**Case packer and palletizer cell: product brief**

**Who needs it and why**
- Small packing halls still erect, fill, tape and stack shipping cases by hand at the end of the line.
- They want one enclosed cell that takes cartons and flat case blanks and gives back stacked pallets.
- We build to order, one customer at a time, about 25 cells a year. Carton formats differ from customer to customer.

**What it must do**
- Take cartons in single file from a conveyor 850 ± 25 mm above the floor.
- Pack them in rows 205 mm long and 105 mm high, two rows to a layer and three layers to a case.
- Handle cases up to 310 x 420 x 350 mm and 15 kg, closed with 50 mm tape at both ends.
- Stack on two 1,200 x 800 x 144 mm Euro pallets, brought by hand truck, up to 1.2 m including the pallet.
- Finish 2 cases a minute, averaged over refills.

**Where it must fit**
- Floor space 3.2 m wide and 3.8 m deep. The infeed may project 1.3 m further in front.
- Ceiling at 3.0 m.
- Moved in one piece by a 4 t truck.
- Dry indoor hall with paper dust.

**Supply**
- 400 V three-phase, 12 kVA; air at 6 bar.

**Safety**
- Openings to ISO 13857.
- Stop functions to ISO 13849-1, category 3.
- A power cut or stop must not drop a held case.

**Cost**
- Selling price under €250,000, with no tooling that 25 cells a year can't pay back.

**Our shop and suppliers**
- A special-machine builder's workshop with machining, fabrication, assembly and controls. Foundries, moulders, sheet-metal shops, coaters, printers, glaziers and the usual drive and automation suppliers are within reach.

## Design

**Thirty seconds a case**

Two cases a minute leave 30 s for each. Six rows at about 2 s take 12 s, and I allow 14 s for opening, taping and stacking. That makes 26 s, or 2.3 cases a minute.

Separate machines for erecting, packing, taping and stacking would be faster than needed, and each would bring its own axes and floor space. The price aim settles it: one arm does the opening, taping and stacking with fixed tools, and a small packer does the filling. The cell needs ten servo axes and six air drives.

**Why the arm hangs**

The tallest case hangs with its bottom 584 mm below the wrist pivot, so the first layer needs the wrist at 144 + 584 = 728 mm. Opening a blank needs it at about 1,810 mm.

- A gantry with a rigid mast needs about 1.1 m of stroke. Hung from a carriage 2.4 m up, the raised mast would reach about 3.5 m, under a 3.0 m ceiling.
- A pedestal robot would stand between the pallets, take the place of the layer-pad table, and swing its elbow over both stacks.
- A jointed arm on a roof beam folds under the roof and serves both pallets and the packer.

The shoulder sits 2,430 mm up and the links are 900 and 1,000 mm. The worst pallet corner lies 535 mm out and 1,702 mm down, which is 1,784 mm of the 1,900 available. With the upper arm level, the elbow's end is 1,090 − 900 − 110 = 80 mm from the door face. The fascia over the doors is therefore only 60 mm thick, which leaves 20 mm clear.

**A beam that resists twist**

The arm loads the beam mainly in torsion. I choose a closed steel tube, 150 x 350 x 6 mm, between two 200 x 120 mm posts. Stretched level, the arm puts 1.5 kN m on the shoulder, and 178 kg hanging about 0.53 m off the beam's axis adds 0.9. At 2.4 kN m in mid-span the beam twists T·L/(4GJ) = 2.4e6 x 2,760 / (4 x 80,000 x 6.0e7) = 0.00035 rad, or 0.9 mm at the wrist, 2.5 m away. An I-beam of similar depth would twist many times further.

The carriage runs 1,900 mm on two size 25 rails. A 20 mm lead screw would need 4,500 rpm for 1.5 m/s over that length and would whip. A 32 mm AT10 belt does it, with its 1.6 kW servo on the post, off the moving mass. The drive gives 5.1 x 10 x 0.9 / 0.047 = 977 N and is rated at 970, or 5.4 m/s² on about 180 kg. At full speed that mass carries 200 J, and the drive's 2,400 N peak adds 120 J over the buffers' 50 mm stroke. That is too near their 330 J on an estimated mass: the sum must be redone with the motor's inertia, and larger buffers fitted if it comes out higher.

**Torque at each joint**

I estimate the upper arm at 51 kg, the forearm at 28, the wrist at 13 and the gripper at 11. Stretched level, further than the cell allows, the joints need:

- Shoulder: 9.81 x (51 x 0.5 + 28 x 1.4 + 13 x 2.0 + 11 x 2.2 + 15 x 2.5) = 1,500 N m. A 3 kW servo and a 201:1 cycloidal reducer give 1,540.
- Elbow: 9.81 x (28 x 0.5 + 13 x 1.1 + 11 x 1.3 + 15 x 1.6) = 650 N m, against 780.
- Wrist, with the case tipped until its centre is level with the pivot and 0.57 m away: 9.81 x 15 x 0.57 = 84 N m, and about 130 with wrist and gripper, against 140. On estimated masses that margin is too thin to count as shown; the parts must be weighed, and a stronger wrist drive fitted if they are heavier.
- Tool turn, with its axis level and the case to one side: 15 x 9.81 x 0.353 = 52 N m, against 70.

Elbow, wrist and tool reducers are hollow. Cables and the air hose run through them and through the shoulder's 32 mm trunnion, so none hangs along the links to catch a case. Acetal tubes keep them off the fast shafts.

**Hollow links without patterns**

Cast shells would need four patterns, and their bearing and reducer seats would still be milled. At 25 cells a year I mill each link as two halves from 70 mm 6061 plate, 140 mm thick together, with the belts inside. The elbow's servo is longer than the link is thick, so it stands 132 mm out of the far shell. Pins line up the halves, so the trunnion bearing stays in line with the reducer.

At the shoulder, ten M12 screws and two 10 mm dowels on a 130 mm circle share the 3,800 N m peak. Alone, the dowels would carry 29 kN each, 370 MPa in shear, which is too much to rely on in unhardened pins.

**Holding a case by its side**

A side grip lets the arm set cases close together and run either end through the sealer. Six oval cups of 1,850 mm² at 0.6 bar vacuum pull 111 N each. At a friction of 0.6 they hold 400 N. A 15 kg case at 2.5 m/s² needs 185 N.

The four lower cups ride on 60 mm air slides. The ejector is fed ahead of the dump valve and switched by a latching valve, so a stop or a power cut leaves the case held while supply air lasts. The flange follows ISO 9409-1-80-6-M8, so customers can fit other grippers.

**Filling from a wall**

A table with drives under the lane would collect dust and bury the screws. I cantilever the packer from a 20 mm steel wall and put three screw slides behind it, reaching through slots.

The lift raises a row 132 mm, a press squares it, and the pusher slides it through a funnel into the case. The case drops 105 mm between layers, so the pusher stays at one height. Lift and pusher use 20 mm leads and are limited to 300 N. The case slide also carries the blank magazine, so it has a 10 mm lead: 2.4 x 0.9 x 2π / 0.010 = 1,357 N.

The arm opens a blank against three cups on the wall. It runs one end before filling, and the other after, past a kicker, ski, ploughs and a bought tape head under the roof.

**Frame, guards and process**

The frame is one weldment, mostly of sawn hollow section, so it lifts in one piece. Guide seats are milled after welding, because welding would pull them out of line. Most other plates are laser-cut, bars sawn, pocketed parts milled and round parts turned. Only the elbow's cable cover is printed, in nylon.

The guards are mainly 8 mm toughened glass. Each sliding leaf opens 1,020 mm for an 800 mm pallet. Six locks and six stop buttons are wired in two channels.

**Cables, assembly and service**

One trunk runs from the cabinet through an energy chain to the arm; a second follows the sill and rear rail to the packer. Each motor has one hybrid cable.

The arm is built on the bench and lowered through the open roof. Infeed, slides, stacking head and sealer follow, then cabinet and cables, with most of the glass last. The elbow and wrist belts are tensioned through a hatch and holes, but changing one means opening its link.

**Check against the brief**

The model that follows doesn't yet have the lower tunnel mouth, higher guards, closed gaps under the frame, case catch and safety-rated zones named below; all five hold up its release.

- Case size and 15 kg: not yet shown with the case catch. The cup grip above is enough, but the wrist has only about 10 N m left for the catch, so the joint torques must be summed again with its weight. Opening and taping by arm are to be tested.
- Rows: height met, 315 mm in a 350 mm case. Length not shown: two rows take 410 mm, but if 420 mm is the case's outside size, doubled end flaps of 4 mm board leave 420 − 4 x 4 = 404 mm. The buyer must give the inside size; under 410 mm, the case or the rows must change. The lane guides are 225 mm apart, so rows can't fill a 310 mm wide case; full-width rows need a wider lane.
- Pallets and 1.2 m stack: met for reach, 1,784 of 1,900 mm, and for height, 144 + 3 x 350 = 1,194 mm; paths clear of the glass are to be tested.
- Rate: to be tested. The magazine holds 22 blanks, about 9.5 minutes' work, and the cell stops for refilling. Two a minute leaves 22 x (30 − 26) = 88 s for that and for pallet changes.
- Floor space: met, 2.87 x 3.38 m over buttons, monitor and cabinet, against 3.2 x 3.8 m. The infeed projects 1.16 m of the 1.3 m allowed.
- Height: met, 2.71 m, as long as the controller keeps the elbow no higher than the shoulder; the hinges alone would let the arm rise past 3.0 m. Conveyor height: met, 843 mm, between 825 and 875.
- Moving by a 4 t truck: missed. The mass is estimated at 3.15 t, but its centre lies about 1.4 m in from the side, and a fork truck's rating holds at about 0.5 m. A larger truck is needed; will the buyer accept one, since a lighter cell means a new design?
- Supply: rated at 400 V and 12 kVA; the motors add up to 11.2 kW and seldom run together. To be tested. Air: met, as the cylinders are specified at 6 bar.
- Dust: most bearings are sealed, but the 6202s on the screws and case belts still have to be specified so; long running is to be tested.
- ISO 13857: missed at the tunnel, over the top and under the frame. The roof is open and the elbow works 80 mm behind a guard 2.35 m high, so a hand can reach it over the top. The guards must rise to 2.7 m; how they pass the middle posts and the arm's cables has to be worked out. The low rails stand 170 mm off the floor, and the pallet begins about 170 mm in from their outer face, within an arm's reach. What closes these gaps, round the pallet guides and door locks, has to be worked out. From the tunnel's mouth an arm has 1,330 mm to the pusher, but the mouth is about 180 mm high, and 850 mm is enough only for openings up to 120 mm. A plate must lower it to 120 mm, 15 above the cartons.
- Category 3: two channels in the buttons, locks, contactors and dump valve. The gripper keeps its air after a stop, and validation is to be tested.
- Held case: missed in a long power cut. The latching valve is provided, but the case falls when the compressor's air runs out; holding time is to be tested. The gripper needs a spring-closed catch that carries it without air, also in the sealer; its weight and room have to be worked out.
- Price: not costed, so €250,000 isn't shown; parts and labour have to be added up before release. One arm for three jobs, stock sections and no patterns or moulds serve it.

Two more trade-offs are mine. No wall parts the pallets, so the cell stops while one is changed. The arm's hinges have no hard stops, so the controller's zones keep them off the glass. A fault could drive the arm through a door, so the zones must be safety-rated to category 3, with safe encoders. The stopping distance has to be worked out, and so has what the zones do when a belt breaks between an encoder and its joint.

design.py (build123d, millimetres) builds the pieces and their assembly, and ends with product, the parts list, where each made piece names the folder of its shop programs. Its other words: bodies: what moves as one, the first standing still; joins: how the copies of a body hold; joints: a tree, each at 0 in the pose drawn; stops: copies that meet at the end of a range; loops: pins that close a linkage; couples: gears, screws, belts and cables; cables: drawn only; order: each copy with the way it comes from, and how far; show: about six seconds of the product at work; yearly: how many are made in a year; spec: the ratings, loads, sizes and flows of such a product; drives: what moves each axis; tools: tool points with their payload. Part 1 of 7:

FILE: design.py
"""Case packer and palletizer cell: a hanging five-axis arm, two pallet places and a packer on one glazed frame."""

import math
from collections import defaultdict, namedtuple
from contextlib import contextmanager
from functools import cache, wraps
from itertools import product as grid

from build123d import *


# ---------------------------------------------------------------- sizes: frame
LENGTH, WIDTH, HEIGHT = 2780, 3000, 2350
POST, POST_WALL, FOOT, PLATE = 150, 6, 60, 10
COVER_W, COVER_H = POST - 18, 208
MID_X, MID_W, MID_D, MID_TOP = 1550, 200, 120, 2500  # middle posts, which carry the roof beam
RAIL_W, TUBE_WALL, FASCIA_H, LOW_H, LOW_Z = 100, 6, 350, 200, 170
FASCIA_Z, LOW_TOP = HEIGHT - FASCIA_H, LOW_Z + LOW_H
DOOR_FASCIA_W = 60  # the elbow swings past it 20 clear
REAR_X, BAY_X = LENGTH - POST, MID_X + MID_W
DOOR_BAY, FRONT_BAY, REAR_BAY = WIDTH - 2 * POST, MID_X - POST, REAR_X - BAY_X
BEAM_X, BEAM_Z, BEAM_W, BEAM_H, BEAM_L = 1600, 2120, 150, 350, WIDTH - 2 * MID_D
TIE, TIE_Z = 80, 1985
SILL, SILL_X, SILL_YS = 100, 1900, (200, 2700)
BEARER_W, BEARER_H, BEARER_X, BEARER_YS = 60, 120, 180, (1100, 1930)
FLOOR_T, FLOOR_X = 5, 1500
FLOOR_Z = BEARER_H + FLOOR_T
GUIDE_D, GUIDE_L, GUIDE_X, GUIDE_Z, LUG_XS = 40, 1120, 200, 95, (360, 760, 1160)  # for 1200 x 800 Euro pallets
TABLE_X, TABLE_Y, TABLE_Z, TABLE_L, TABLE_W, LEG = 590, 1150, 385, 800, 300, 50

# ---------------------------------------------------------------- sizes: glazing and controls
GLASS, GLASS_GAP, DOOR_GAP = 8, 18, 3
GASKET, SQUEEZE, GLASS_HOLE, WIDE_GLASS_HOLE, CLAMP_PIN_X = 1, 0.3, 16, 20, 20  # holes and their edge distances to EN 12150
CLAMP_L, CLAMP_H, CLAMP_T, CLAMP_BRIDGE = 150, 72, 35, 12
GLAZING_Z, HEADER_Z = 148, 1890
PANE_IN = CLAMP_BRIDGE + 2 * GASKET
PANE_Z, PANE_H = GLAZING_Z + PANE_IN, HEIGHT - GLAZING_Z - 2 * PANE_IN
DOOR_W, DOOR_XS, HINGE_IN, PIN = 860, (5, 875), 8, 8
SWING, STAY_R, STAY_POST_AT, STAY_T = 100, 120, (327, 38), 5  # from a door's hinge
STUD_XS, STUD_ZS, SWITCH_XS = (70, 1640, 2695), (850, 1650), (790, 950)
LEAF_W, LEAF_Z, LEAF_TOP, LEAF_XS, LEAF_TRAVEL = 1565, 90, 1968, (34, 78), 1020
LEAF_RAIL_T, LEAF_RAIL_H, LEAF_SLOT, EDGE, RUNNER_IN, RUNNER_L = 22, 95, 40, 20, 100, 60
LOCK_XS, LOCK_Z, LOCK_T = [x + 30 for x in LEAF_XS], 1825, 30
SHOE_Y, SHOE_L, SHOE_Z, SHOE_H, THRESHOLD_W = 1180, 600, 45, 60, 150
STRIP_Z, STRIP_H, STRIP_W, STRIP_T, STOP_Z, BUTTON_PITCH = 1008, 285, 60, 4, 1248, 65
BUTTON_THREAD, BUTTON_PITCH_THREAD, BUTTON_WAY = 22, 1.5, 50
ESCAPE_Y, ESCAPE_Z = 110, 1100
DISPLAY_YS, DISPLAY_Z, DISPLAY_W, DISPLAY_H = (480, 2180), 2110, 340, 138
PANEL_X, PANEL_Y, PANEL_Z, PANEL_W, PANEL_D, PANEL_H = 188, -8, 1292, 410, 80, 468
MONITOR_AT, VESA = (1272, 1589), 100
CABINET_X, CABINET_Y, CABINET_W, CABINET_D, CABINET_H = 530, 2850, 1000, 430, FASCIA_Z - LOW_TOP

# ---------------------------------------------------------------- sizes: arm
ARM_Y, WRIST_X, WRIST_Z = 1560, 578, 968
UPPER_L, SHOULDER_X = 900, 1090
FORE_L, FORE_TILT = 1000, 14
ELBOW_X = WRIST_X - FORE_L * math.sin(math.radians(FORE_TILT))
ELBOW_Z = WRIST_Z + FORE_L * math.cos(math.radians(FORE_TILT))
SHOULDER_Z = ELBOW_Z + math.sqrt(UPPER_L ** 2 - (SHOULDER_X - ELBOW_X) ** 2)
TRAVEL, TRAVEL_RAIL_ZS, RAIL_STRIP, RAIL_LEDGE, BLOCK_Y = (-990, 910), (2160, 2370), 12, 3, 200
TRAVEL_X, TRAVEL_BELT_Z, TRAVEL_PULLEY_R, TRAVEL_BELT_W, TRAVEL_BELT_T = 1632, 2290, 47, 32, 5  # AT10, 30 teeth
CHAIN_X, CHAIN_Z, CHAIN_R, CHAIN_D, CHAIN_SPARE = 1792, 2234, 140, 46, 100
CHAIN_START, CHAIN_TOP = ARM_Y + sum(TRAVEL) / 2, CHAIN_Z + 2 * CHAIN_R  # its fixed end lies in the middle of the travel
CHAIN_RUNS = (TRAVEL[1] - TRAVEL[0]) / 2 + CHAIN_SPARE  # both straight runs together
BUFFER_L, BUFFER_STROKE, BUFFER_Z, BUFFER_BLOCK, TAKE_UP = 80, 50, 2226, (95, 60, 75), 3
CLAMP_YS, BELT_CLAMP_L, BELT_TAKE_UP, JACK_Z = (-52.5, 52.5), 80, 12, 46
CARRIAGE_T, CARRIAGE_HALF, CARRIAGE_ZS = 20, 250, (2095, 2465)
HALF, FLOOR, GAP, CHEEK_T = 70, 12, 12, 15  # half a link's thickness, its side wall, the room beside it, a fork's cheek
UPPER_WALL, FORE_WALL, SEAM_SINK = 14, 12, 35
FORE_HEAD, FORK_L, SPACER = 150, 295, 36
ELBOW_MOTOR_X, WRIST_MOTOR_X, FORK_CABLE_AT = 250, 245, (185, 23)
TRUNNION_PCD, BEARING_6008, BEARING_6202 = 84, (40, 68, 15), (15, 35, 11)
ELBOW_PULLEYS, SMALL_PULLEY_R, BELT_T = (31, 46.5), 27, 2.5  # AT5
BOX_X, BOX_HALF, BOX_TOP, BOX_FLOOR, DECK_Z, SKIN = (-117, 137), 190, -30, -188, -130, 2  # wrist box, from its pivot
TOOL_X, TOOL_MOTOR_Y, FLANGE_T, FLANGE_PCD = -45, 143, 12, 80
GRIP_HALF, GRIP_BOX_X, GRIP_BOX_HALF, GRIP_BOX_H, GRIP_T = 248, (-57, 147), 160, 44, 10
GRIP_DECK_Z, GRIP_FRONT, CUP_X, CUP_SLIDE_Y, CUP_STROKE = -106, -140, -180, 185, 60
UPPER_CUPS, LOWER_CUPS, UPPER_CUP_Z, LOWER_CUP_Z = (-127, 127), (77, 163), -36, -269
BOARD, BOARD_HOLES, BOARD_AT = (80, 60), (70, 50), (85, -95)
CHANNEL_XS, VALVE_PLUG_Y, SENSOR_PLUG_Y, INLET_AT, PLUG_TOP = (-22, 0, 22), 24, -4, (-17, -24), 8  # on the board

# ---------------------------------------------------------------- sizes: packer
WALL_X, WALL_T, WALL_Y, WALL_L, WALL_Z, WALL_H = 2510, 20, 165, 2675, LOW_TOP, 820
PLINTH_X = WALL_X
LANE_X, LANE_W, SIDE_T, INFEED_Y = 2090, 260, 10, -1143
BED_Z, BED_T, BELT_Z, DRUM_R, INFEED_BELT_T, DRUM_YS = 691, 24, 843, 59, 3, (-942, 1012)
DRUM_Z, CONSOLE_YS = BELT_Z - INFEED_BELT_T - DRUM_R, (230, 700)
HOOD_X, HOOD_W, HOOD_Y, HOOD_L, HOOD_Z, HOOD_TOP, STOP_Y = 2070, 290, 1076, 484, 974, 1102, 1300
FUNNEL_STROKE, FUNNEL_TOP, DECK_T, ROW_L, LAYER_H = 160, 1084, 4, 205, 105
HEAD_END = HOOD_Y + HOOD_L - FUNNEL_STROKE  # the head plate ends short of the case's open flaps
ROD_PLACES, ROD_D, ROD_TOP, PRESS_STROKE = ((2130, 1125), (2200, 1125), (2098, 1370), (2165, 1370)), 20, 1460, 90
RAM_AT, GAUGE_AT, QUEUE_AT = (2221, 1204), (2305, 1110), (1050, 872)
SLIDE_RAIL_Y, SLIDE_L, SLIDE_W, SLIDE_T, SCREW_Z, SCREW_D, SUPPORT_T = 60, 160, 170, 12, 70, 20, 25
SEAT, OVERRUN, PAD_L = 1, 8, 10  # depth of a slide's milled seat, its travel beyond the work, and its buffers
LIFT_Y, LIFT_Z, LIFT_UP = 1190, 728, HOOD_Z + 1 - BELT_Z  # a row steps 1 down onto the deck
PUSH_Y, PUSH_Z, PUSH_IN = 494, 1000, 500
FORMAT_Y, FORMAT_Z, FORMAT_UP, FORMAT_L, FRAME_YS, FRAME_X = 2235, 695, 151, 180, (2050, 2400), 1985
FORMAT_DOWN = FORMAT_UP - 2 * LAYER_H
LIFT, PUSH, FORMAT = (-240, LIFT_UP + OVERRUN), (-PUSH_IN - OVERRUN, OVERRUN), (FORMAT_DOWN - OVERRUN, FORMAT_UP + OVERRUN)
CASE_SIDE_XS, CASE_SHAFT_YS, CASE_Z, CASE_PULLEY_R, CASE_BED_Z, CASE_BED_T = (2115, 2365), (2020, 2860), 1058, 26, 799, 10
CASE_X, CASE_Y, CASE = 2060, 1564, (310, 420, 350)  # the largest case, where it is filled
FLAP, BLANK_X, BLANK_Y, BLANK_T, BLANK_COUNT = CASE[0] / 2, 1785, FRAME_YS[0], 8, 22
BLANK = CASE[0] + CASE[2], CASE[1] + 2 * FLAP  # that case, folded flat
OPENER_X, OPENER_Y = 2560, BLANK_Y + BLANK[1] / 2
BRACE_Y, BRACE_W, BRACE_Z = 1900, 150, TIE_Z - 15
SEAL_Y, SEAL_Z, SEAL_XS, KICKER_AT, KICK = 2010, 1795, (1790, 2470), (1700, 2010), 90  # the case's end passes at SEAL_Z
SKI_X, PLOUGH_XS, PLOUGH_YS, TAPER_X, TAPER_L = 1800, (1985, 2195), (175, 30), 2215, 195

# ---------------------------------------------------------------- sizes: standard parts
PITCH = {3: 0.5, 4: 0.7, 5: 0.8, 6: 1, 8: 1.25, 10: 1.5, 12: 1.75, 16: 2, 20: 2.5, BUTTON_THREAD: BUTTON_PITCH_THREAD}
CLEARANCE = {3: 3.4, 4: 4.5, 5: 5.5, 6: 6.6, 8: 9, 10: 11, 12: 13.5}
COUNTERBORE = {3: 6.5, 4: 8, 5: 9.5, 6: 11, 8: 14.5, 10: 17.5, 12: 20}
CAP_HEAD = {3: 5.5, 4: 7, 5: 8.5, 6: 10, 8: 13, 10: 16, 12: 18}
BUTTON_HEAD = {3: 5.7, 4: 7.6, 5: 9.5, 6: 10.5, 8: 14, 10: 17.5}
KEY = {3: 2.5, 4: 3, 5: 4, 6: 5, 8: 6, 10: 8, 12: 10}
CAP, BUTTON, SUNK, GRUB = "Screw", "Button screw", "Countersunk screw", "Set screw"
STANDARD = {CAP: "ISO4762", BUTTON: "ISO7380", SUNK: "ISO10642", GRUB: "ISO4026"}
Servo = namedtuple("Servo", "flange length pcd screw pilot shaft reach")
SERVO_400, SERVO_750 = Servo(60, 112, 70, 5, 50, 14, 30), Servo(80, 130, 90, 6, 70, 16, 35)
SERVO_1600, SERVO_2000 = Servo(86, 135, 100, 6, 80, 16, 40), Servo(100, 180, 115, 8, 95, 19, 45)
SERVO_3000, GEARMOTOR = Servo(130, 200, 145, 8, 110, 24, 55), Servo(80, 185, 90, 6, 60, 16, 45)
Reducer = namedtuple("Reducer", "hub pilot flange flange_at length case_pcd output_pcd shaft bore shaft_end spigot")
SHOULDER_GEAR = Reducer(175, 199, 238, (45, 70), 94, 217, 130, 40, SERVO_3000.shaft, 99, 90)
ELBOW_GEAR = Reducer(125, 150, 186, (24, 44), 70, 168, 100, 55, 40, 104, 70)
WRIST_GEAR = Reducer(86, 102, 126, (24, 34), 40, 114, 68, 40, 29, 58, 50)
TURN_GEAR = Reducer(74, 86, 110, (24, 34), 34, 98, 64, 40, 29, 54, 50)
Guide = namedtuple("Guide", "width height block_w block_h block_l holes screw pitch")
GUIDE_25, GUIDE_20 = Guide(23, 22, 48, 36, 84, (35, 35), 6, 60), Guide(20, 17.5, 44, 30, 76, (36, 32), 5, 60)
PLAY, TIGHT, SNUG, EASY, LEAD_IN, SPIGOT = 0.05, 0.03, 0.03, 0.12, 0.5, 4  # SNUG in a bored or turned seat, EASY in a large milled one
KEYS = {5: (5, 3, 2.3), 6: (6, 3.5, 2.8), 10: (8, 5, 3.3)}  # DIN 6885, by width: height, depth in the shaft and in the hub
DOWELS = {6: ("Dowel 6", 20), 8: ("Dowel 8", 24), 10: ("Dowel", 40)}

STEEL, STAINLESS, ALU, ALU_SHEET, ALU_PROFILE = "mild steel S235", "stainless steel 304", "aluminium 6061-T6", "aluminium 5052-H32", "aluminium 6063-T6"
WHITE, GREY, DARK, BLACK = "#e6e7e6 paint", "#8f9096 paint", "#4b4c4e paint", "#2c2d2f paint"
SILVER, BRUSHED = "aluminium", "stainless steel"
UP, DOWN, LEFT, RIGHT, NEAR, FAR = (0, 0, 1), (0, 0, -1), (-1, 0, 0), (1, 0, 0), (0, -1, 0), (0, 1, 0)
ADD, CUT = Mode.ADD, Mode.SUBTRACT
AXES = {"X": (Plane.YZ, RIGHT), "Y": (Plane.XZ, FAR), "Z": (Plane.XY, UP)}


# ---------------------------------------------------------------- sketches and features
def tangents(circles):
    """The straight runs of a band laid anticlockwise round circles (u, v, r); a negative r is passed on its other side."""
    runs = []
    for (u0, v0, r0), (u1, v1, r1) in zip(circles, circles[1:] + circles[:1]):
        turn = math.atan2(v1 - v0, u1 - u0) - math.asin((r1 - r0) / math.hypot(u1 - u0, v1 - v0))
        out = Vector(math.sin(turn), -math.cos(turn))
        runs.append((Vector(u0, v0) + out * r0, Vector(u1, v1) + out * r1))
    return runs


def wrap(circles, inset=0):
    """The face inside that band."""
    circles = [(u, v, r - inset) for u, v, r in circles]
    runs, edges = tangents(circles), []
    for (start, end), (after, _) in zip(runs, runs[1:] + runs[:1]):
        edges.append(Edge.make_line(start, end))
        if (after - end).length > 1e-6:
            edges.append(Edge.make_tangent_arc(end, end - start, after))
    return Face(Wire(edges))


def outline(*corners):
    """A polygon of corners (u, v), or (u, v, radius) where it is rounded."""
    points, circles = [Vector(c[0], c[1]) for c in corners], []
    for k, corner in enumerate(corners):
        back, ahead = (points[k - 1] - points[k]).normalized(), (points[(k + 1) % len(points)] - points[k]).normalized()
        r = corner[2] if len(corner) > 2 else 0
        centre = points[k] + (back + ahead).normalized() * (r / math.sin(math.radians(back.get_angle(ahead)) / 2))
        circles.append((centre.X, centre.Y, math.copysign(r, ahead.cross(back).Z)))
    return wrap(circles)


def rect(u, v, r=0):
    return outline((u[0], v[0], r), (u[1], v[0], r), (u[1], v[1], r), (u[0], v[1], r))


def slot(a, b, width):
    return wrap([(*a, width / 2), (*b, width / 2)])


def folded(thickness, *corners):
    """The section of a folded sheet that lies left of a line of corners; the inside radius is one thickness."""
    points = [Vector(*c) for c in corners]
    runs = [(b - a).normalized() for a, b in zip(points, points[1:])]
    near, far = [], []
    for point, a, b in zip(points, runs[:1] + runs, runs + runs[-1:]):
        turn = a.cross(b).Z
        inner = point + Vector(-a.Y - b.Y, a.X + b.X) * (thickness / (1 + a.dot(b)))
        radii = (0, 0) if abs(turn) < 1e-6 else (2 * thickness, thickness) if turn > 0 else (thickness, 2 * thickness)
        near.append((point.X, point.Y, radii[0]))
        far.append((inner.X, inner.Y, radii[1]))
    return outline(*near, *reversed(far))


def both(size):
    return -size, size


def prism(section, axis, span, mode=ADD):
    """Extrudes a section along an axis; its u and v are the other two axes in their order."""
    plane, way = AXES[axis]
    extrude(Pos(Vector(way) * span[0]) * plane.location * section, amount=span[1] - span[0], dir=way, mode=mode)


def block(x, y, z, mode=ADD):
    with Locations((min(x), min(y), min(z))):
        Box(abs(x[1] - x[0]), abs(y[1] - y[0]), abs(z[1] - z[0]), align=Align.MIN, mode=mode)


def rod(d, span, at=(0, 0), axis="Z", mode=ADD):
    prism(Pos(*at) * Face(Wire.make_circle(d / 2)), axis, span, mode)


def turned(*corners, at=(0, 0), mode=ADD):
    """Revolves a half section of corners (diameter, z) about Z."""
    half = Face(Wire.make_polygon([(at[0] + d / 2, at[1], z) for d, z in corners]))
    revolve(half, Axis((*at, 0), UP), mode=mode)


def seat(d, mouth, bottom, at=(0, 0)):
    """A bore along Z with a lead-in at its mouth."""
    lead = math.copysign(LEAD_IN, bottom - mouth)
    turned((0, mouth), (d + 2 * LEAD_IN, mouth), (d, mouth + lead), (d, bottom), (0, bottom), at=at, mode=CUT)


def ring(count, pcd, z, start=0, at=(0, 0)):
    turns = [math.radians(start + 360 * k / count) for k in range(count)]
    return [(at[0] + pcd / 2 * math.cos(t), at[1] + pcd / 2 * math.sin(t), z) for t in turns]


def spaced(first, last, count):
    return [first + (last - first) * k / (count - 1) for k in range(count)]


def axes(origin, x=RIGHT, z=UP):
    return Plane(origin, x_dir=x, z_dir=z).location


def facing(origin, z):
    """A place whose Z points the given way, with X level."""
    return axes(origin, FAR if z[0] else RIGHT, z)


def turn(at, way):
    return tuple(round(v, 6) for v in (at * Pos(*way)).position - at.position)


def spot(at, *point):
    return tuple(round(v, 3) for v in (at * Pos(*point)).position)


# ---------------------------------------------------------------- parts list, hole table and order of assembly
Copy = namedtuple("Copy", "piece at body")
Drilling = namedtuple("Drilling", "kind at way d length")  # what a screw, pin or cable asks of a piece, from its head on
Bore = namedtuple("Bore", "kind at way d depth through thread")  # the hole that follows from it, from the piece's face on
PIECES, BLANKS, COPIES, PLACES, DRILLINGS = {}, {}, {}, defaultdict(list), defaultdict(list)
STEPS, JOINS = [[]], []


@cache
def hole_table(name):
    """Every hole for a screw, pin or cable in a piece: where it enters, how deep it goes and how far it is tapped."""
    blank, table = BLANKS[name](), {}
    for kind, at, way, d, length in DRILLINGS[name]:
        if kind == "cross":  # off the middle of a round wall, from clear outside to clear inside
            table[kind, *at] = Bore("drill", at, way, d, length, True, 0)
            continue
        hits = sorted({round((p - at).dot(way), 3) for p, _ in blank.find_intersection_points(Axis(at - way * 4000, way))})
        for enter, leave in zip(hits[::2], hits[1::2]):
            if leave < 0.01 or enter > length - 0.01:
                continue
            mouth, wall, found = at + way * enter, leave - enter, []
            if kind == "tap":
                thread = math.ceil(length - enter + 1.6 * PITCH[d])
                depth = math.ceil(thread + 2 * PITCH[d])
                through = wall <= 20 or wall < depth + 0.3 * d + 2
                found.append(Bore(kind, mouth, way, d, wall if through else depth, through, wall if through else thread))
            elif kind in STANDARD:
                found.append(Bore("drill", mouth, way, CLEARANCE[d], wall, True, 0))
                if kind == SUNK and enter < 0.01:
                    found.append(Bore("countersink", mouth, way, round(2.24 * d + 0.1, 1), 0, False, 0))
                elif enter < -0.01:
                    found.append(Bore("counterbore", mouth, way, COUNTERBORE[d], -enter, False, 0))
            else:
                through = leave <= length + 3
                found.append(Bore(kind, mouth, way, d, wall if through else length - enter, through, 0))
            for hole in found:
                middle = hole.at + way * (hole.depth / 2)
                table.setdefault((hole.kind, hole.d, *(round(v, 1) + 0 for v in (*middle, *map(abs, way)))), hole)
    return list(table.values())


def hole_room(hole):
    """The room that a hole takes out of its piece."""
    r, over = hole.d / 2, 0.3
    if hole.kind == "countersink":
        section = [(r + over, -over), (0, r)]
    elif hole.through or hole.kind == "counterbore":
        section = [(r, -over), (r, hole.depth + over * hole.through), (0, hole.depth + over * hole.through)]
    else:
        core = r - PITCH[hole.d] / 2 if hole.thread else r
        section = [(r, -over), *([(r, hole.thread), (core, hole.thread)] if hole.thread else []), (core, hole.depth), (0, hole.depth + 0.6 * core)]
    half = Face(Wire.make_polygon([(0, 0, -over), *((u, 0, z) for u, z in section)]))
    return Plane(hole.at, z_dir=hole.way).location * Solid.revolve(half, 360, Axis.Z)


def listed(name, entry):
    """Puts a piece on the parts list. Its last feature is the holes of its hole table."""
    def register(build):
        PIECES[name], BLANKS[name] = entry, cache(build)

        @cache
        @wraps(build)
        def make():
            with BuildPart() as p:
                add(BLANKS[name]())
                if hole_table(name):
                    add([hole_room(hole) for hole in hole_table(name)], mode=CUT)
            return p.part
        return make
    return register


def made(name, material, finish):
    return listed(name, {"folder": name.lower().replace(" ", "_").replace("-", "_"), "material": material, "finish": finish})


def bought(name, sold_as, finish, grams=None, material="steel", **more):
    return listed(name, {"bought": sold_as, "finish": finish, "material": material, **({"grams": grams} if grams else {}), **more})


def male(d, start, end, pitch=None):
    return [{"male": True, "d": d, "pitch": pitch or PITCH[d], "from": [0, 0, start], "to": [0, 0, end]}]


def female(*size):
    return [{**male(*size)[0], "male": False}]


def put(piece, *places, on="frame", come=UP, travel=100, also=False, **how):
    """One step of the assembly: copies of a piece go to their places on a body. also: with the step before."""
    names = []
    for at in places:
        PLACES[piece].append(at)
        names.append(f"{piece}-{len(PLACES[piece])}")
        COPIES[names[-1]] = Copy(piece, at, on)
    if also:
        STEPS[-1][-1]["put"] += names
    else:
        STEPS[-1].append({"put": list(names), **(how or {"from": come, "travel": travel})})
    return names[0] if len(names) == 1 else names


@contextmanager
def bench(name, come=UP, travel=100, **how):
    """A group that is built aside and then goes in as one."""
    STEPS.append([])
    yield
    steps = STEPS.pop()
    STEPS[-1] += [{"group": name, "steps": steps}, {"put": ["@" + name], **(how or {"from": come, "travel": travel})}]


def several(names):
    return [names] if isinstance(names, str) else list(names)


def join(kind, one, others):
    JOINS.extend([one, other, kind] for other in several(others))


def drill(kind, d, length, points, way, copies, at=Location()):
    for name, point in grid(several(copies), list(points)):
        own = COPIES[name].at.inverse() * at
        DRILLINGS[COPIES[name].piece].append(Drilling(kind, (own * Pos(*point)).position, Vector(turn(own, way)), d, length))


def screws(kind, d, length, points, way, through, into, at=Location(), via=(), plain=0, **more):
    """Screws whose heads bear at points and whose shanks point one way, both given in the frame at. via: their further way out of a tight place.
    plain: where the thread begins, in a piece that they cross twice. On the arm and the slides they go in with medium threadlocker."""
    name, points = f"{kind} M{d}x{length}", list(points)
    PIECES[name] = {"bought": f"{STANDARD[kind]} M{d}x{length}"}
    drill(kind, d, plain or length, points, way, through, at)
    drill("tap", d, length - plain, [tuple(Vector(p) + Vector(way) * plain) for p in points], way, into, at)
    back = tuple(-v for v in way)
    how = {"path": [[v * (length + 2) for v in turn(at, back)], *via], **more} if via or more else {}
    return put(name, *(at * Plane(p, z_dir=back).location for p in points), on=COPIES[several(into)[0]].body, come=turn(at, back), travel=length + 2, **how)


def dowels(d, points, way, copies, at=Location()):
    """Pins that are pressed one way into holes reamed together; points are their last ends."""
    (piece, length), points, back = DOWELS[d], list(points), tuple(-v for v in way)
    drill("ream", d, length + 3, points, way, copies, at)
    for name in several(put(piece, *(at * Plane(p, z_dir=way).location for p in points), on=COPIES[several(copies)[0]].body, come=turn(at, back), travel=length + 5)):
        join("press", name, copies)


def set_screw(d, length, hub, shaft_d, z, at=None, way=LEFT, travel=40):
    """A set screw in a hub whose axis is Z, bearing on its shaft."""
    at, tip = at or COPIES[hub].at, Vector(0, 0, z) - Vector(way) * (shaft_d / 2)
    name = f"{GRUB} M{d}x{length}"
    PIECES[name] = {"bought": f"{STANDARD[GRUB]} M{d}x{length}"}
    drill("tap", d, 40, [tuple(tip - Vector(way) * 40)], way, hub, at)
    back = tuple(-v for v in way)
    put(name, at * Plane(tip - Vector(way) * length, z_dir=back).location, on=COPIES[hub].body, come=turn(at, back), travel=travel)


def slit(span, d=4, out=14.5):
    """Opens a clamping hub from its bore toward +X, and sinks the seat of its screw."""
    block((0, 40), both(0.75), span, CUT)
    rod(COUNTERBORE[d], (1.5 * d, 40), (out, sum(span) / 2), "Y", CUT)


def clamp_screw(hub, z, d=4, out=14.5, way_in=15):
    """The screw that draws a hub's slit shut; out is its distance from the axis, way_in the length of the hole that leads to it."""
    at, length, head = COPIES[hub].at, min(4 * d, 20), (out, 1.5 * d, z)
    name = f"{CAP} M{d}x{length}"
    PIECES[name] = {"bought": f"{STANDARD[CAP]} M{d}x{length}"}
    drill(CAP, d, 1.5 * d, [head], NEAR, hub, at)
    drill("tap", d, length - 1.5 * d, [(out, 0, z)], NEAR, hub, at)
    put(name, at * Plane(head, z_dir=FAR).location, on=COPIES[hub].body, come=turn(at, FAR), travel=length + way_in)


def keyway(shaft_d, span, width, hub=False):
    """For a parallel key, on the -X side of a shaft or bore."""
    _, in_shaft, in_hub = KEYS[width]
    block((0, -shaft_d / 2 - in_hub) if hub else (in_shaft - shaft_d / 2, -shaft_d), both(width / 2), span, CUT)


def fit_key(piece, shaft, shaft_d, span, width):
    at, (high, in_shaft, _) = COPIES[shaft].at, KEYS[width]
    put(piece, at * Pos(in_shaft - high - shaft_d / 2, -width / 2, span[0]), on=COPIES[shaft].body, come=turn(at, LEFT), travel=12)


def port(d, point, way, copies, length=12, at=Location()):
    """A plain hole for cables."""
    drill("drill", d, length, [point], way, copies, at)


@cache
def make_screw(kind, d, length):
    tip = min(0.12 * d, 0.6)
    shank = [(0, -length), (d - 2 * tip, -length), (d, tip - length)]
    if kind == CAP:
        head, top, key = [(d, 0), (CAP_HEAD[d], 0), (CAP_HEAD[d], 0.9 * d), (CAP_HEAD[d] - 0.2 * d, d)], d, KEY[d]
    elif kind == BUTTON:
        across = BUTTON_HEAD[d]
        head, top, key = [(d, 0), (across, 0), (across, 0.08 * d), (0.9 * across, 0.22 * d), (0.42 * across, 0.55 * d)], 0.55 * d, 0.6 * d
    elif kind == SUNK:
        head, top, key = [(d, -0.62 * d), (2.24 * d, 0)], 0, 0.6 * d
    else:
        head, top, key = [(d, 0)], 0, d / 2
    with BuildPart() as p:
        turned(*shank, *head, (0, top))
        with BuildSketch(Plane.XY.offset(top)):
            RegularPolygon(key / 2, 6, major_radius=False)
        extrude(amount=-d * (0.55 if kind == CAP else 0.35), mode=CUT)
    return p.part


# ---------------------------------------------------------------- stock shapes
def tube(axis, u, v, wall, length):
    """Rectangular hollow section, with a corner at the origin."""
    with BuildPart() as p:
        prism(rect((0, u), (0, v), 1.5 * wall), axis, (0, length))
        prism(rect((wall, u - wall), (wall, v - wall), 0.5 * wall), axis, (0, length), CUT)
    return p.part


def bar(x, y, z):
    """Flat bar or plain plate, with a corner at the origin."""
    with BuildPart() as p:
        Box(x, y, z, align=Align.MIN)
    return p.part


def sleeve(d, bore, length, edge=LEAD_IN):
    """A round piece along Z with broken outer edges."""
    with BuildPart() as p:
        turned((bore, 0), (d - 2 * edge, 0), (d, edge), (d, length - edge), (d - 2 * edge, length), (bore, length))
    return p.part


# ================================================================ bought drives and guides: shapes that several sizes share
def servo_case(m):
    """Flange at z = 0, body behind it, with stator, spring-applied brake and absolute encoder inside."""
    half, corner = m.flange / 2, m.pcd / 2 / math.sqrt(2)
    with BuildPart() as p:
        prism(rect(both(half), both(half), 4), "Z", (-m.length, 0))
        rod(m.pilot, (0, 3))
        for x, y in grid(both(corner), repeat=2):
            reach = COUNTERBORE[m.screw] / 2 + 0.5
            prism(rect(sorted((x - math.copysign(reach, x), 2 * x)), sorted((y - math.copysign(reach, y), 2 * y)), reach - 1), "Z", (-m.length, -10), CUT)
        turned(*rotor_section(m, PLAY), mode=CUT)
    return p.part


def rotor_section(m, gap=0):
    shaft, drum, back = m.shaft + 2 * gap, m.flange / 2 + 2 * gap, 12 - m.length - gap
    start, end = -0.6 * m.length - gap, -18 + gap
    return [(0, back), (shaft, back), (shaft, start), (drum, start), (drum, end), (shaft, end), (shaft, m.reach - 1), (shaft - 2, m.reach), (0, m.reach)]


def servo_rotor(m, *key):
    with BuildPart() as p:
        turned(*rotor_section(m))
        if key:
            keyway(m.shaft, *key)
    return p.part


def fit_servo(piece, m, at, on, rotor_on, into, length):
    """A servo goes into its pilot bore and takes four screws through its flange."""
    case = put(piece, at, on=on, come=turn(at, DOWN), travel=m.reach + 10)
    rotor = put(piece + " rotor", at, on=rotor_on, also=True)
    screws(CAP, m.screw, length, ring(4, m.pcd, -10, 45), UP, case, into, at)
    return case, rotor


def reducer_case(g):
    """The output face is at z = 0 and the case lies behind it, toward +z. It holds the output bearing and the seals."""
    with BuildPart() as p:
        rod(g.pilot, (GAP, g.length))
        rod(g.flange, g.flange_at)
        turned(*output_section(g, PLAY), mode=CUT)
    return p.part


def output_section(g, gap=0):
    hub, bore, race = g.hub + 2 * gap, 0 if gap else g.shaft + 2 * PLAY, (GAP + 4 - gap, GAP + 12 + gap)
    return [(bore, 0), (hub, 0), (hub, race[0]), (hub + 6, race[0]), (hub + 6, race[1]), (hub, race[1]), (hub, g.length), (bore, g.length)]


def reducer_output(g):
    with BuildPart() as p:
        turned(*output_section(g))
        with Locations((0, 0, -SPIGOT)):
            add(sleeve(g.spigot, g.shaft + 2 * PLAY, SPIGOT + 1))
        rod(g.shaft + 4 + 2 * PLAY, (8 - PLAY, 14 + PLAY), mode=CUT)
    return p.part


def reducer_input(g, *key):
    with BuildPart() as p:
        turned((g.bore, 2), (g.shaft, 2), (g.shaft, 8), (g.shaft + 4, 8), (g.shaft + 4, 14), (g.shaft, 14), (g.shaft, g.shaft_end), (g.bore, g.shaft_end))
        if key:
            keyway(g.shaft, *key)
    return p.part


def guard_tube(g, outside, bore):
    """Pressed into a hollow reducer's slow output, it keeps the cables off the fast input shaft."""
    head, end = g.shaft + 2 * PLAY + 0.08, g.shaft_end + 3
    with BuildPart() as p:
        turned((bore + 2, -SPIGOT), (head - 1, -SPIGOT), (head, 0.5 - SPIGOT), (head, 0.5), (head - 1, 1), (outside, 1), (outside, end), (bore + 2, end), (bore, end - 1), (bore, 1 - SPIGOT))
    return p.part


def fit_reducer(piece, at, bodies, come, travel=80):
    case = put(piece, at, on=bodies[0], come=come, travel=travel)
    return case, put(piece + " output", at, on=bodies[1], also=True), put(piece + " input", at, on=bodies[2], also=True)


def pulley(r, bore, width, key=0):
    """A flanged timing pulley from z = 0; key is the width of its keyway."""
    rim = 2 * r + 6
    with BuildPart() as p:  # the teeth of bought pulleys and belts are not drawn
        turned((bore, 0), (rim, 0), (rim, 1.5), (2 * r, 1.5), (2 * r, width - 1.5), (rim, width - 1.5), (rim, width), (bore, width))
        if key:
            keyway(bore, (0, width), key, hub=True)
    return p.part


def belt(radii, centres, width, thickness=BELT_T):
    """An endless belt on two wheels along X."""
    wheels = [(0, 0, radii[0]), (centres, 0, radii[1])]
    with BuildPart() as p:
        prism(wrap(wheels, -thickness), "Z", (0, width))
        prism(wrap(wheels), "Z", (0, width), CUT)
    return p.part


def bearing_ring(size, outer):
    bore, outside, width = size
    split = bore + 0.32 * (outside - bore)
    with BuildPart() as p:
        rod(outside if outer else split, (0, width))
        rod(split + 2 * PLAY if outer else bore, (0, width), mode=CUT)
    return p.part


def fit_bearing(piece, at, housing, inner_on, come):
    """The outer ring is pressed against a shoulder. Inner rings of 15 have a k5 fit; they are drawn at the nominal size"""
    outer = put(piece, at, on=COPIES[housing].body, come=come, travel=30)
    join("press", outer, housing)
    return put(piece + " inner ring", at, on=inner_on, also=True)


def rail_section(g, gap=0):
    w, h = g.width / 2 + gap, g.height + gap
    side = [(w, 0), (w, 0.35 * g.height + gap), (w - 3, 0.35 * g.height + 3 + gap), (w - 3, 0.75 * g.height - 1 - gap), (w, 0.75 * g.height + 1 - gap), (w, h)]
    return outline(*side, *((-u, v) for u, v in reversed(side)))


def guide_rail(g, length):
    """A profile rail along X, standing on z = 0."""
    with BuildPart() as p:
        prism(rail_section(g), "X", (0, length))
    return p.part


def guide_block(g):
    with BuildPart() as p:
        block(both(g.block_l / 2), both(g.block_w / 2), (5, g.block_h))
        prism(rail_section(g, PLAY), "X", both(g.block_l), CUT)
    return p.part


def fit_guide(rail, carriage, g, length, at, stations, bodies, into, screw_length, via=()):
    """A rail with its blocks. The screws are sunk in the rail, and the blocks are run aside to reach them."""
    way_in = {"path": [[50 * v for v in turn(at, UP)], *via]} if via else {}
    name = put(rail, at, on=bodies[0], come=turn(at, UP), travel=50, **way_in)
    blocks = put(carriage, *(at * Pos(x) for x in stations), on=bodies[1], also=True)
    count, head = int((length - 40) // g.pitch), g.height - g.screw - 2
    xs = spaced((length - count * g.pitch) / 2, (length + count * g.pitch) / 2, count + 1)
    covered = [x for x in xs if any(abs(x - s) <= g.block_l / 2 + 8 for s in stations)]
    screws(CAP, g.screw, screw_length, [(x, 0, head) for x in xs if x not in covered], DOWN, name, into, at, via)
    if covered:
        run = 200 if sum(stations) / len(stations) < length / 2 else -200
        screws(CAP, g.screw, screw_length, grid(covered, [0], [head]), DOWN, name, into, at, via, aside={each: [run * v for v in turn(at, RIGHT)] for each in several(blocks)})
    return blocks


def block_holes(g, z):
    return list(grid(both(g.holes[0] / 2), both(g.holes[1] / 2), [z]))


SERVO_400_NAME = "servo motor 400 W 1.27 N m 3000 rpm, 60 flange, with holding brake and multi-turn encoder"
SERVO_750_NAME = "servo motor 750 W 2.4 N m 3000 rpm, 80 flange, with holding brake and multi-turn encoder"
GEARMOTOR_NAME = "servo gearmotor 750 W with 10:1 planetary stage and encoder, 21 N m, 80 flange"


@bought("Servo 400", SERVO_400_NAME, "black paint", 1150)
def make_servo_400():
    return servo_case(SERVO_400)


@bought("Servo 400 rotor", SERVO_400_NAME, "steel", 350)
def make_servo_400_rotor():
    return servo_rotor(SERVO_400, SMALL_KEY, 5)


@bought("Servo 750", SERVO_750_NAME, "black paint", 2200)
def make_servo_750():
    return servo_case(SERVO_750)


@bought("Servo 750 rotor", SERVO_750_NAME, "steel", 700)
def make_servo_750_rotor():
    return servo_rotor(SERVO_750)


@bought("Gearmotor", GEARMOTOR_NAME, "black paint", 3900)
def make_gearmotor():
    return servo_case(GEARMOTOR)


@bought("Gearmotor rotor", GEARMOTOR_NAME, "steel", 900)
def make_gearmotor_rotor():
    return servo_rotor(GEARMOTOR)


@bought("Bearing 6008", "sealed ball bearing 6008-2RS 40 x 68 x 15", "steel", 130)
def make_bearing_6008():
    return bearing_ring(BEARING_6008, True)


@bought("Bearing 6008 inner ring", "sealed ball bearing 6008-2RS 40 x 68 x 15", "steel", 60)
def make_bearing_6008_inner_ring():
    return bearing_ring(BEARING_6008, False)


@bought("Bearing 6202", "BEARING 6202", "steel")
def make_bearing_6202():
    return bearing_ring(BEARING_6202, True)


@bought("Bearing 6202 inner ring", "BEARING 6202", "steel")
def make_bearing_6202_inner_ring():
    return bearing_ring(BEARING_6202, False)


def junction_box(x, y, z):
    """A terminal box on a base with two fixing flanges."""
    with BuildPart() as p:
        prism(rect((0, x), (0, y), 6), "Z", (0, z))
        block((3, x - 3), (3, y - 3), (3, z - 3), CUT)
        block((-20, x + 20), (10, y - 10), (0, 3))
    return p.part


JOINTS, COUPLES, DRIVES, STOPS, LOOPS = [], [], [], [], []


def joint(name, kind, on, at, axis, span=None, moves=None, **more):
    JOINTS.append({"name": name, "type": kind, "on": on, "moves": moves or name, "at": list(at), "axis": list(axis), **({"range": list(span)} if span else {}), **more})


def couple(follows, drive, between, **how):
    COUPLES.append({"follows": follows, "drive": drive, "between": list(between), **how})


def drive(name, by, rated, peak, speed, brake=False):
    DRIVES.append({"joint": name, "by": list(by), "rated": rated, "peak": peak, "speed": speed, "brake": brake})


def stop(name, at, *between):
    STOPS.append({"joint": name, "at": at, "between": list(between)})


# ================================================================ frame
@made("Near door post", STEEL, WHITE)
def make_near_door_post():
    return tube("Z", POST, POST, POST_WALL, HEIGHT - FOOT - PLATE)


@made("Far door post", STEEL, WHITE)
def make_far_door_post():
    return tube("Z", POST, POST, POST_WALL, HEIGHT - FOOT - PLATE)


@made("Near rear post", STEEL, WHITE)
def make_near_rear_post():
    return tube("Z", POST, POST, POST_WALL, HEIGHT - GLAZING_Z)


@made("Far rear post", STEEL, WHITE)
def make_far_rear_post():
    return tube("Z", POST, POST, POST_WALL, HEIGHT - GLAZING_Z)


@made("Drive post", STEEL, WHITE)
def make_drive_post():
    return tube("Z", MID_W, MID_D, POST_WALL, MID_TOP - FOOT - 2 * PLATE)


@made("Idler post", STEEL, WHITE)
def make_idler_post():
    return tube("Z", MID_W, MID_D, POST_WALL, MID_TOP - FOOT - 2 * PLATE)


def end_plate(x, y):
    with BuildPart() as p:
        prism(rect((0, x), (0, y), 1.5 * POST_WALL), "Z", (0, PLATE))
    return p.part


@made("Corner foot plate", STEEL, WHITE)
def make_corner_foot_plate():
    return end_plate(POST, POST)


@made("Middle foot plate", STEEL, WHITE)
def make_middle_foot_plate():
    return end_plate(MID_W, MID_D)


@made("Middle post cap", STEEL, WHITE)
def make_middle_post_cap():
    with BuildPart() as p:
        add(end_plate(MID_W, MID_D))
        rod(102, (0, PLATE), (TRAVEL_X - MID_X, MID_D / 2), mode=CUT)  # the belt pulley drops through
    return p.part


def corner_cap(wings):
    """A post's cap, with a wing over the glass clamp on each glazed side."""
    left, near = (-CLAMP_T * wing for wing in wings)
    with BuildPart() as p:
        corners = [(0, near, 3), (POST, near, 3), (POST, POST, 3), (left, POST, 3)]
        prism(outline(*corners, *([(left, 0, 3), (0, 0, 1)] if left else [])), "Z", (0, PLATE))
    return p.part


@made("Beacon cap", STEEL, GREY)
def make_beacon_cap():
    return corner_cap((1, 1))


@made("Corner cap", STEEL, GREY)
def make_corner_cap():
    return corner_cap((0, 1))


@made("Post cover", "steel DC01", WHITE)
def make_post_cover():
    """Shuts the hand hole at a post's foot."""
    return bar(COVER_W, 1, COVER_H)


@bought("Wing screw", "wing screw DIN 316 M8 x 10", "zinc steel", 25, threads=male(8, -10, 0))
def make_wing_screw():
    with BuildPart() as p:
        turned((0, -10), (8, -10), (8, 0), (16, 0), (12, 22), (0, 22))
        prism(outline((-6, 12), (6, 12), (24, 24, 4), (20, 34, 4), (-20, 34, 4), (-24, 24, 4)), "Y", both(2))
    return p.part


@made("Door fascia", STEEL, WHITE)
def make_door_fascia():
    return tube("Y", DOOR_FASCIA_W, FASCIA_H, TUBE_WALL, DOOR_BAY)


@made("Track bar", STEEL, WHITE)
def make_track_bar():
    return bar(RAIL_W - DOOR_FASCIA_W, DOOR_BAY, 20)  # carries the inner leaf's track


@made("Rear fascia", STEEL, WHITE)
def make_rear_fascia():
    return tube("Y", RAIL_W, FASCIA_H, TUBE_WALL, DOOR_BAY)


@made("Near long fascia", STEEL, WHITE)
def make_near_long_fascia():
    return tube("X", RAIL_W, FASCIA_H, TUBE_WALL, FRONT_BAY)


@made("Far long fascia", STEEL, WHITE)
def make_far_long_fascia():
    return tube("X", RAIL_W, FASCIA_H, TUBE_WALL, FRONT_BAY)


@made("Short fascia", STEEL, WHITE)
def make_short_fascia():
    return tube("X", RAIL_W, FASCIA_H, TUBE_WALL, REAR_BAY)


@made("Near long rail", STEEL, WHITE)
def make_near_long_rail():
    return tube("X", RAIL_W, LOW_H, TUBE_WALL, FRONT_BAY)


@made("Far long rail", STEEL, WHITE)
def make_far_long_rail():
    return tube("X", RAIL_W, LOW_H, TUBE_WALL, FRONT_BAY)


@made("Short rail", STEEL, WHITE)
def make_short_rail():
    return tube("X", RAIL_W, LOW_H, TUBE_WALL, REAR_BAY)


@made("Rear rail", STEEL, WHITE)
def make_rear_rail():
    return tube("Y", RAIL_W, LOW_H, TUBE_WALL, DOOR_BAY)


@made("Waist rail", STEEL, WHITE)
def make_waist_rail():
    return tube("X", 50, 100, TUBE_WALL, REAR_BAY)


@made("Roof beam", STEEL, WHITE)
def make_roof_beam():
    return tube("Y", BEAM_W, BEAM_H, 6, BEAM_L)


@made("Tie beam", STEEL, WHITE)
def make_tie_beam():
    return tube("Y", TIE, TIE, TUBE_WALL, BEAM_L)


@made("Roof brace", STEEL, DARK)
def make_roof_brace():
    return tube("X", BRACE_W, TIE, TUBE_WALL, LENGTH - RAIL_W - MID_X - TIE)


@made("Rail strip", STEEL, WHITE)
def make_rail_strip():
    """Its seat and the ledge that the rail is set against are milled, and its holes drilled, after welding."""
    with BuildPart() as p:
        block((-RAIL_LEDGE, RAIL_STRIP), (0, 2500), (0, 50))
        block((-RAIL_LEDGE, 0), (0, 2500), (25 - GUIDE_25.width / 2, 50), CUT)
    return p.part


@made("Buffer block", STEEL, WHITE)
def make_buffer_block():
    return bar(*BUFFER_BLOCK)


@made("Header bar", STEEL, WHITE)
def make_header_bar():
    return bar(10, DOOR_BAY - 20, 15)


@made("Header strip", STEEL, WHITE)
def make_header_strip():
    return bar(3, DOOR_BAY - 4, FASCIA_Z - HEADER_Z - 2)


@made("Sill", STEEL, DARK)
def make_sill():
    return tube("X", SILL, SILL, 8, LENGTH - 40 - SILL_X)


@made("Plinth", STEEL, "#c4c6c6 paint")
def make_plinth():
    return tube("Y", RAIL_W, LOW_H, POST_WALL, WALL_L)


@made("Plinth panel", STEEL, "#c4c6c6 paint")
def make_plinth_panel():
    return bar(2, 800, 120)


@made("Plinth sill", STEEL, DARK)
def make_plinth_sill():
    return tube("Y", SILL, SILL, POST_WALL, SILL_YS[1] - SILL_YS[0] - SILL)


@made("Bearer", STEEL, GREY)
def make_bearer():
    return tube("X", BEARER_W, BEARER_H, TUBE_WALL, PLINTH_X - BEARER_X)


@made("Short bearer", STEEL, GREY)
def make_short_bearer():
    return tube("X", BEARER_W, BEARER_H, TUBE_WALL, PLINTH_X - FLOOR_X)


@made("Threshold", STEEL, GREY)
def make_threshold():
    return tube("Y", THRESHOLD_W, 40, TUBE_WALL, SHOE_L)


@made("End bearer", STEEL, GREY)
def make_end_bearer():
    return tube("Y", BEARER_W, BEARER_H, TUBE_WALL, BEARER_YS[1] - BEARER_YS[0] - BEARER_W)


@made("Back stop", STEEL, GREY)
def make_back_stop():
    return tube("Y", 50, 350, TUBE_WALL, 550)


@made("Far back stop", STEEL, GREY)
def make_far_back_stop():
    return tube("Y", 50, BEARER_H, TUBE_WALL, short_bearer_y - BEARER_YS[1] - BEARER_W)


@made("Bearer nose", STEEL, GREY)
def make_bearer_nose():
    """Leads a pallet past the bearer's end, at 20 degrees."""
    with BuildPart() as p:
        prism(outline((0, -130), (0, 0), (-80, -80 * math.tan(math.radians(20)), 5), (-80, -60, 5)), "Z", (0, 20))
    return p.part


@made("Reject bearer", STEEL, DARK)
def make_reject_bearer():
    return tube("X", 100, 100, TUBE_WALL, PLINTH_X - MID_X)


@made("Reject table", ALU, DARK)
def make_reject_table():
    with BuildPart() as p:
        prism(outline((0, 0, 10), (340, 0, 10), (340, 440, 30), (270, 560, 10), (140, 560, 10), (0, 500, 10)), "Z", (0, 20))
    return p.part


@made("Table lug", ALU, GREY)
def make_table_lug():
    return bar(50, 20, 40)


@bought("Machine foot", "machine mount 110 x 110 x 60 with M20 locating stud", "black rubber", 2400, threads=male(20, 0, 30))
def make_machine_foot():
    with BuildPart() as p:
        prism(rect(both(55), both(55), 6), "Z", (-FOOT, 0))
        rod(20, (0, 30))
    return p.part


@bought("Levelling foot", "swivel levelling foot 80 with M20 stud", BRUSHED, 600, threads=male(20, -30, 40))
def make_levelling_foot():
    ground = SILL - LOW_Z
    with BuildPart() as p:
        turned((0, ground), (80, ground), (80, ground + 8), (34, ground + 26), (20, ground + 30), (20, 40), (0, 40))
    return p.part


@bought("Lock nut", "ISO4032 M20", "steel")
def make_lock_nut():
    with BuildPart() as p:
        with BuildSketch():
            RegularPolygon(15, 6, major_radius=False)
            Circle(10, mode=CUT)
        extrude(amount=18)
    return p.part


@bought("Hole plug", "snap-in plug for a 40 mm hand hole", "white plastic", 6, "LDPE")
def make_hole_plug():
    with BuildPart() as p:
        turned((36, -10), (39, -10), (41, -TUBE_WALL - 0.8), (41, -TUBE_WALL - 0.2), (39.6, -TUBE_WALL - 0.2), (39.6, 0), (46, 0), (44, 1.5), (0, 1.5), (0, 0), (36, 0))
    return p.part


@made("Middle floor", ALU_SHEET, "#f2f2f2 paint")
def make_middle_floor():
    return bar(FLOOR_X - BEARER_X - 2, BEARER_YS[1] + BEARER_W - BEARER_YS[0], FLOOR_T)  # tread pattern left off

@made("Packer floor", ALU_SHEET, "#f2f2f2 paint")
def make_packer_floor():
    return bar(PLINTH_X - FLOOR_X - 10, SILL_YS[1] - 10 - BEARER_YS[0], FLOOR_T)  # tread pattern left off


@made("Pallet kerb", STEEL, DARK)
def make_pallet_kerb():
    return tube("X", 50, 100, TUBE_WALL, 1200)


@made("Pallet guide", STAINLESS, BRUSHED)
def make_pallet_guide():
    with BuildPart() as p:
        rod(GUIDE_D, (0, GUIDE_L), axis="X")
        rod(GUIDE_D - 2 * TUBE_WALL, (0, GUIDE_L), axis="X", mode=CUT)
    return p.part


@made("Guide hanger", STAINLESS, BRUSHED)
def make_guide_hanger():
    """Reaches from a low rail's underside over the guide tube."""
    top, under = GUIDE_D / 2, LOW_Z - GUIDE_Z - 4
    with BuildPart() as p:
        prism(folded(4, (-105, under), (-54, under), (-54, top), (18, top)), "X", both(40))
    return p.part


@made("Guide spacer", STAINLESS, BRUSHED)
def make_guide_spacer():
    return sleeve(20, 10, 40 + BEARER_W - TUBE_WALL)


@bought("Tube plug", "ribbed plug for tube 40 x 6", "black plastic", 12, "LDPE")
def make_tube_plug():
    with BuildPart() as p:
        turned((0, -16), (GUIDE_D - 14, -16), (GUIDE_D - 11.96, -14), (GUIDE_D - 11.96, 0), (GUIDE_D, 0), (GUIDE_D, 8), (GUIDE_D - 14, 16), (0, 16))
    return p.part


@made("Guide nose", "acetal (POM)", "black plastic")
def make_guide_nose():
    """A cone of 20 degrees that leads a pallet in."""
    bore = GUIDE_D - 2 * TUBE_WALL
    with BuildPart() as p:
        turned((0, -25), (bore - 2, -25), (bore - 0.4, -23), (bore - 0.4, 0), (GUIDE_D, 0), (GUIDE_D, 3), (8, 47), (0, 47))
    return p.part


@bought("Pallet sensor", "photoelectric pallet sensor 24 V, round housing 50, M6 stud", "black plastic", 120, "plastic", threads=male(6, -10, 0))
def make_pallet_sensor():
    with BuildPart() as p:
        rod(6, (-10, 0))
        turned((0, 0), (50, 0), (50, 37), (44, 40), (0, 40))
    return p.part


@bought("Guide sensor", "photoelectric pallet sensor 24 V on a flat bracket", "#8f9096 plastic", 90, "plastic")
def make_guide_sensor():
    with BuildPart() as p:
        block((-25, 105), both(12), (0, 4))
        prism(rect(both(25), both(12), 3), "Z", (4, 18))
    return p.part


@made("Table leg", ALU, "#b4b6b6 paint")
def make_table_leg():
    return bar(LEG, 30, TABLE_Z - FLOOR_Z)


@made("Table top", ALU, "#c4c6c6 paint")
def make_table_top():
    with BuildPart() as p:
        prism(outline((0, 0, 10), (TABLE_L, 0, 10), (TABLE_L, TABLE_W, 10), (280, TABLE_W, 10), (0, 60, 10)), "Z", (0, PLATE))
    return p.part


@made("Table upright", ALU, "#b4b6b6 paint")
def make_table_upright():
    return bar(LEG, 30, 400)


def weld_in(piece, at, to, come=UP, travel=400):
    name = put(piece, at, come=come, travel=travel)
    join("weld", name, to)
    return name


def fit_guide_tube(at):
    name = put("Pallet guide", at)
    join("press", put("Tube plug", at * facing((GUIDE_L, 0, 0), RIGHT), come=turn(at, RIGHT), travel=30), name)
    nose = put("Guide nose", at * facing((0, 0, 0), LEFT), come=turn(at, LEFT), travel=30)
    screws(BUTTON, 5, 12, [(12, 0, GUIDE_D / 2)], DOWN, name, nose, at)
    return name


def fit_pallet_sensor(back_stop, y, z):
    """It stands on the stop's rear wall and looks through the front one, 4 behind the face that the pallet strikes."""
    at = facing((MID_X - TUBE_WALL, y, z), LEFT)
    port(52, (FLOOR_X, y, z), RIGHT, back_stop)
    drill("tap", 6, 10, [(0, 0, 0)], DOWN, back_stop, at)
    return put("Pallet sensor", at, come=LEFT, travel=60)


# The frame is MAG-welded in a fixture, from the packer's base outward. Its guide seats are then milled, and masked for the powder coat.
post_z, far_y, far_rail_y = FOOT + PLATE, WIDTH - POST, WIDTH - RAIL_W
sill_z = LOW_Z - SILL
plinth_sill = put("Plinth sill", Pos(PLINTH_X, SILL_YS[0] + SILL, sill_z))
sills = [weld_in("Sill", Pos(SILL_X, y, sill_z), plinth_sill) for y in SILL_YS]
plinth = weld_in("Plinth", Pos(PLINTH_X, WALL_Y, LOW_Z), [plinth_sill, *sills])
wall = weld_in("Drive wall", Pos(WALL_X, WALL_Y, WALL_Z), plinth)
rear_rail = weld_in("Rear rail", Pos(LENGTH - RAIL_W, POST, LOW_Z), sills)
near_rear_post = weld_in("Near rear post", Pos(REAR_X, 0, GLAZING_Z), rear_rail, NEAR)
far_rear_post = weld_in("Far rear post", Pos(REAR_X, far_y, GLAZING_Z), rear_rail, FAR)
rear_fascia = weld_in("Rear fascia", Pos(LENGTH - RAIL_W, POST, FASCIA_Z), [near_rear_post, far_rear_post])
bearers = [weld_in("Bearer", Pos(BEARER_X, y, 0), plinth_sill, LEFT) for y in BEARER_YS]
short_bearer_y = SILL_YS[1] - BEARER_W - 20
short_bearer = weld_in("Short bearer", Pos(FLOOR_X, short_bearer_y, 0), plinth_sill, LEFT)
end_bearer = weld_in("End bearer", Pos(BEARER_X, BEARER_YS[0] + BEARER_W, 0), bearers, LEFT)
threshold = weld_in("Threshold", Pos(BEARER_X - THRESHOLD_W, SHOE_Y, SHOE_Z - 40), end_bearer, LEFT)
weld_in("Bearer nose", Pos(BEARER_X, BEARER_YS[1] + BEARER_W, 50), [end_bearer, bearers[1]], LEFT)
far_back_stop = weld_in("Far back stop", Pos(FLOOR_X, BEARER_YS[1] + BEARER_W, 0), [bearers[1], short_bearer])
near_short_rail = weld_in("Short rail", Pos(BAY_X, 0, LOW_Z), near_rear_post, NEAR)
far_short_rail = weld_in("Short rail", Pos(BAY_X, far_rail_y, LOW_Z), far_rear_post, FAR)
drive_post = weld_in("Drive post", Pos(MID_X, 0, post_z), near_short_rail, NEAR)
idler_post = weld_in("Idler post", Pos(MID_X, WIDTH - MID_D, post_z), far_short_rail, FAR)
weld_in("Waist rail", Pos(BAY_X, far_rail_y, 625), [idler_post, far_rear_post], FAR)
weld_in("Short fascia", Pos(BAY_X, 0, FASCIA_Z), [drive_post, near_rear_post])
weld_in("Short fascia", Pos(BAY_X, far_rail_y, FASCIA_Z), [idler_post, far_rear_post])
tie_beam = weld_in("Tie beam", Pos(MID_X, MID_D, TIE_Z), [drive_post, idler_post], LEFT)
roof_brace = weld_in("Roof brace", Pos(MID_X + TIE, BRACE_Y, BRACE_Z), [tie_beam, rear_fascia], DOWN)
roof_beam = weld_in("Roof beam", Pos(BEAM_X, MID_D, BEAM_Z), [drive_post, idler_post])
travel_rail_y = ARM_Y + sum(TRAVEL) / 2 - 2500 / 2
rail_strips = [weld_in("Rail strip", Pos(BEAM_X - RAIL_STRIP, travel_rail_y, z - 25), roof_beam, LEFT) for z in TRAVEL_RAIL_ZS]
buffer_ys = [ARM_Y + end + side * (CARRIAGE_HALF + BUFFER_L) for end, side in zip(TRAVEL, both(1))]
buffer_blocks = [weld_in("Buffer block", Pos(BEAM_X - BUFFER_BLOCK[0], y, BUFFER_Z - BUFFER_BLOCK[2] / 2), roof_beam, LEFT) for y in (buffer_ys[0] - BUFFER_BLOCK[1], buffer_ys[1])]
near_long_rail = weld_in("Near long rail", Pos(POST, 0, LOW_Z), drive_post, NEAR)
far_long_rail = weld_in("Far long rail", Pos(POST, far_rail_y, LOW_Z), idler_post, FAR)
near_post = weld_in("Near door post", Pos(0, 0, post_z), near_long_rail, LEFT)
far_post = weld_in("Far door post", Pos(0, far_y, post_z), far_long_rail, LEFT)
near_fascia = weld_in("Near long fascia", Pos(POST, 0, FASCIA_Z), [near_post, drive_post])
far_fascia = weld_in("Far long fascia", Pos(POST, far_rail_y, FASCIA_Z), [far_post, idler_post])
door_fascia = weld_in("Door fascia", Pos(0, POST, FASCIA_Z), [near_post, far_post])
header_bar = weld_in("Header bar", Pos(3, POST + 10, FASCIA_Z - 15), door_fascia, DOWN)
track_bar = weld_in("Track bar", Pos(DOOR_FASCIA_W, POST, FASCIA_Z), [door_fascia, near_post, far_post], DOWN)
back_stop = weld_in("Back stop", Pos(FLOOR_X, RAIL_W, 10), near_long_rail, FAR)
reject_y, reject_z = 420, 260
reject_bearer = weld_in("Reject bearer", Pos(MID_X, reject_y, reject_z), [back_stop, plinth], FAR)
corner_plates = [weld_in("Corner foot plate", Pos(0, y, FOOT), post, LEFT) for y, post in ((0, near_post), (far_y, far_post))]
mid_posts = ((0, drive_post), (WIDTH - MID_D, idler_post))
middle_plates = [weld_in("Middle foot plate", Pos(MID_X, y, FOOT), post, DOWN, 50) for y, post in mid_posts]
drive_cap, idler_cap = [weld_in("Middle post cap", Pos(MID_X, y, MID_TOP - PLATE), post) for y, post in mid_posts]
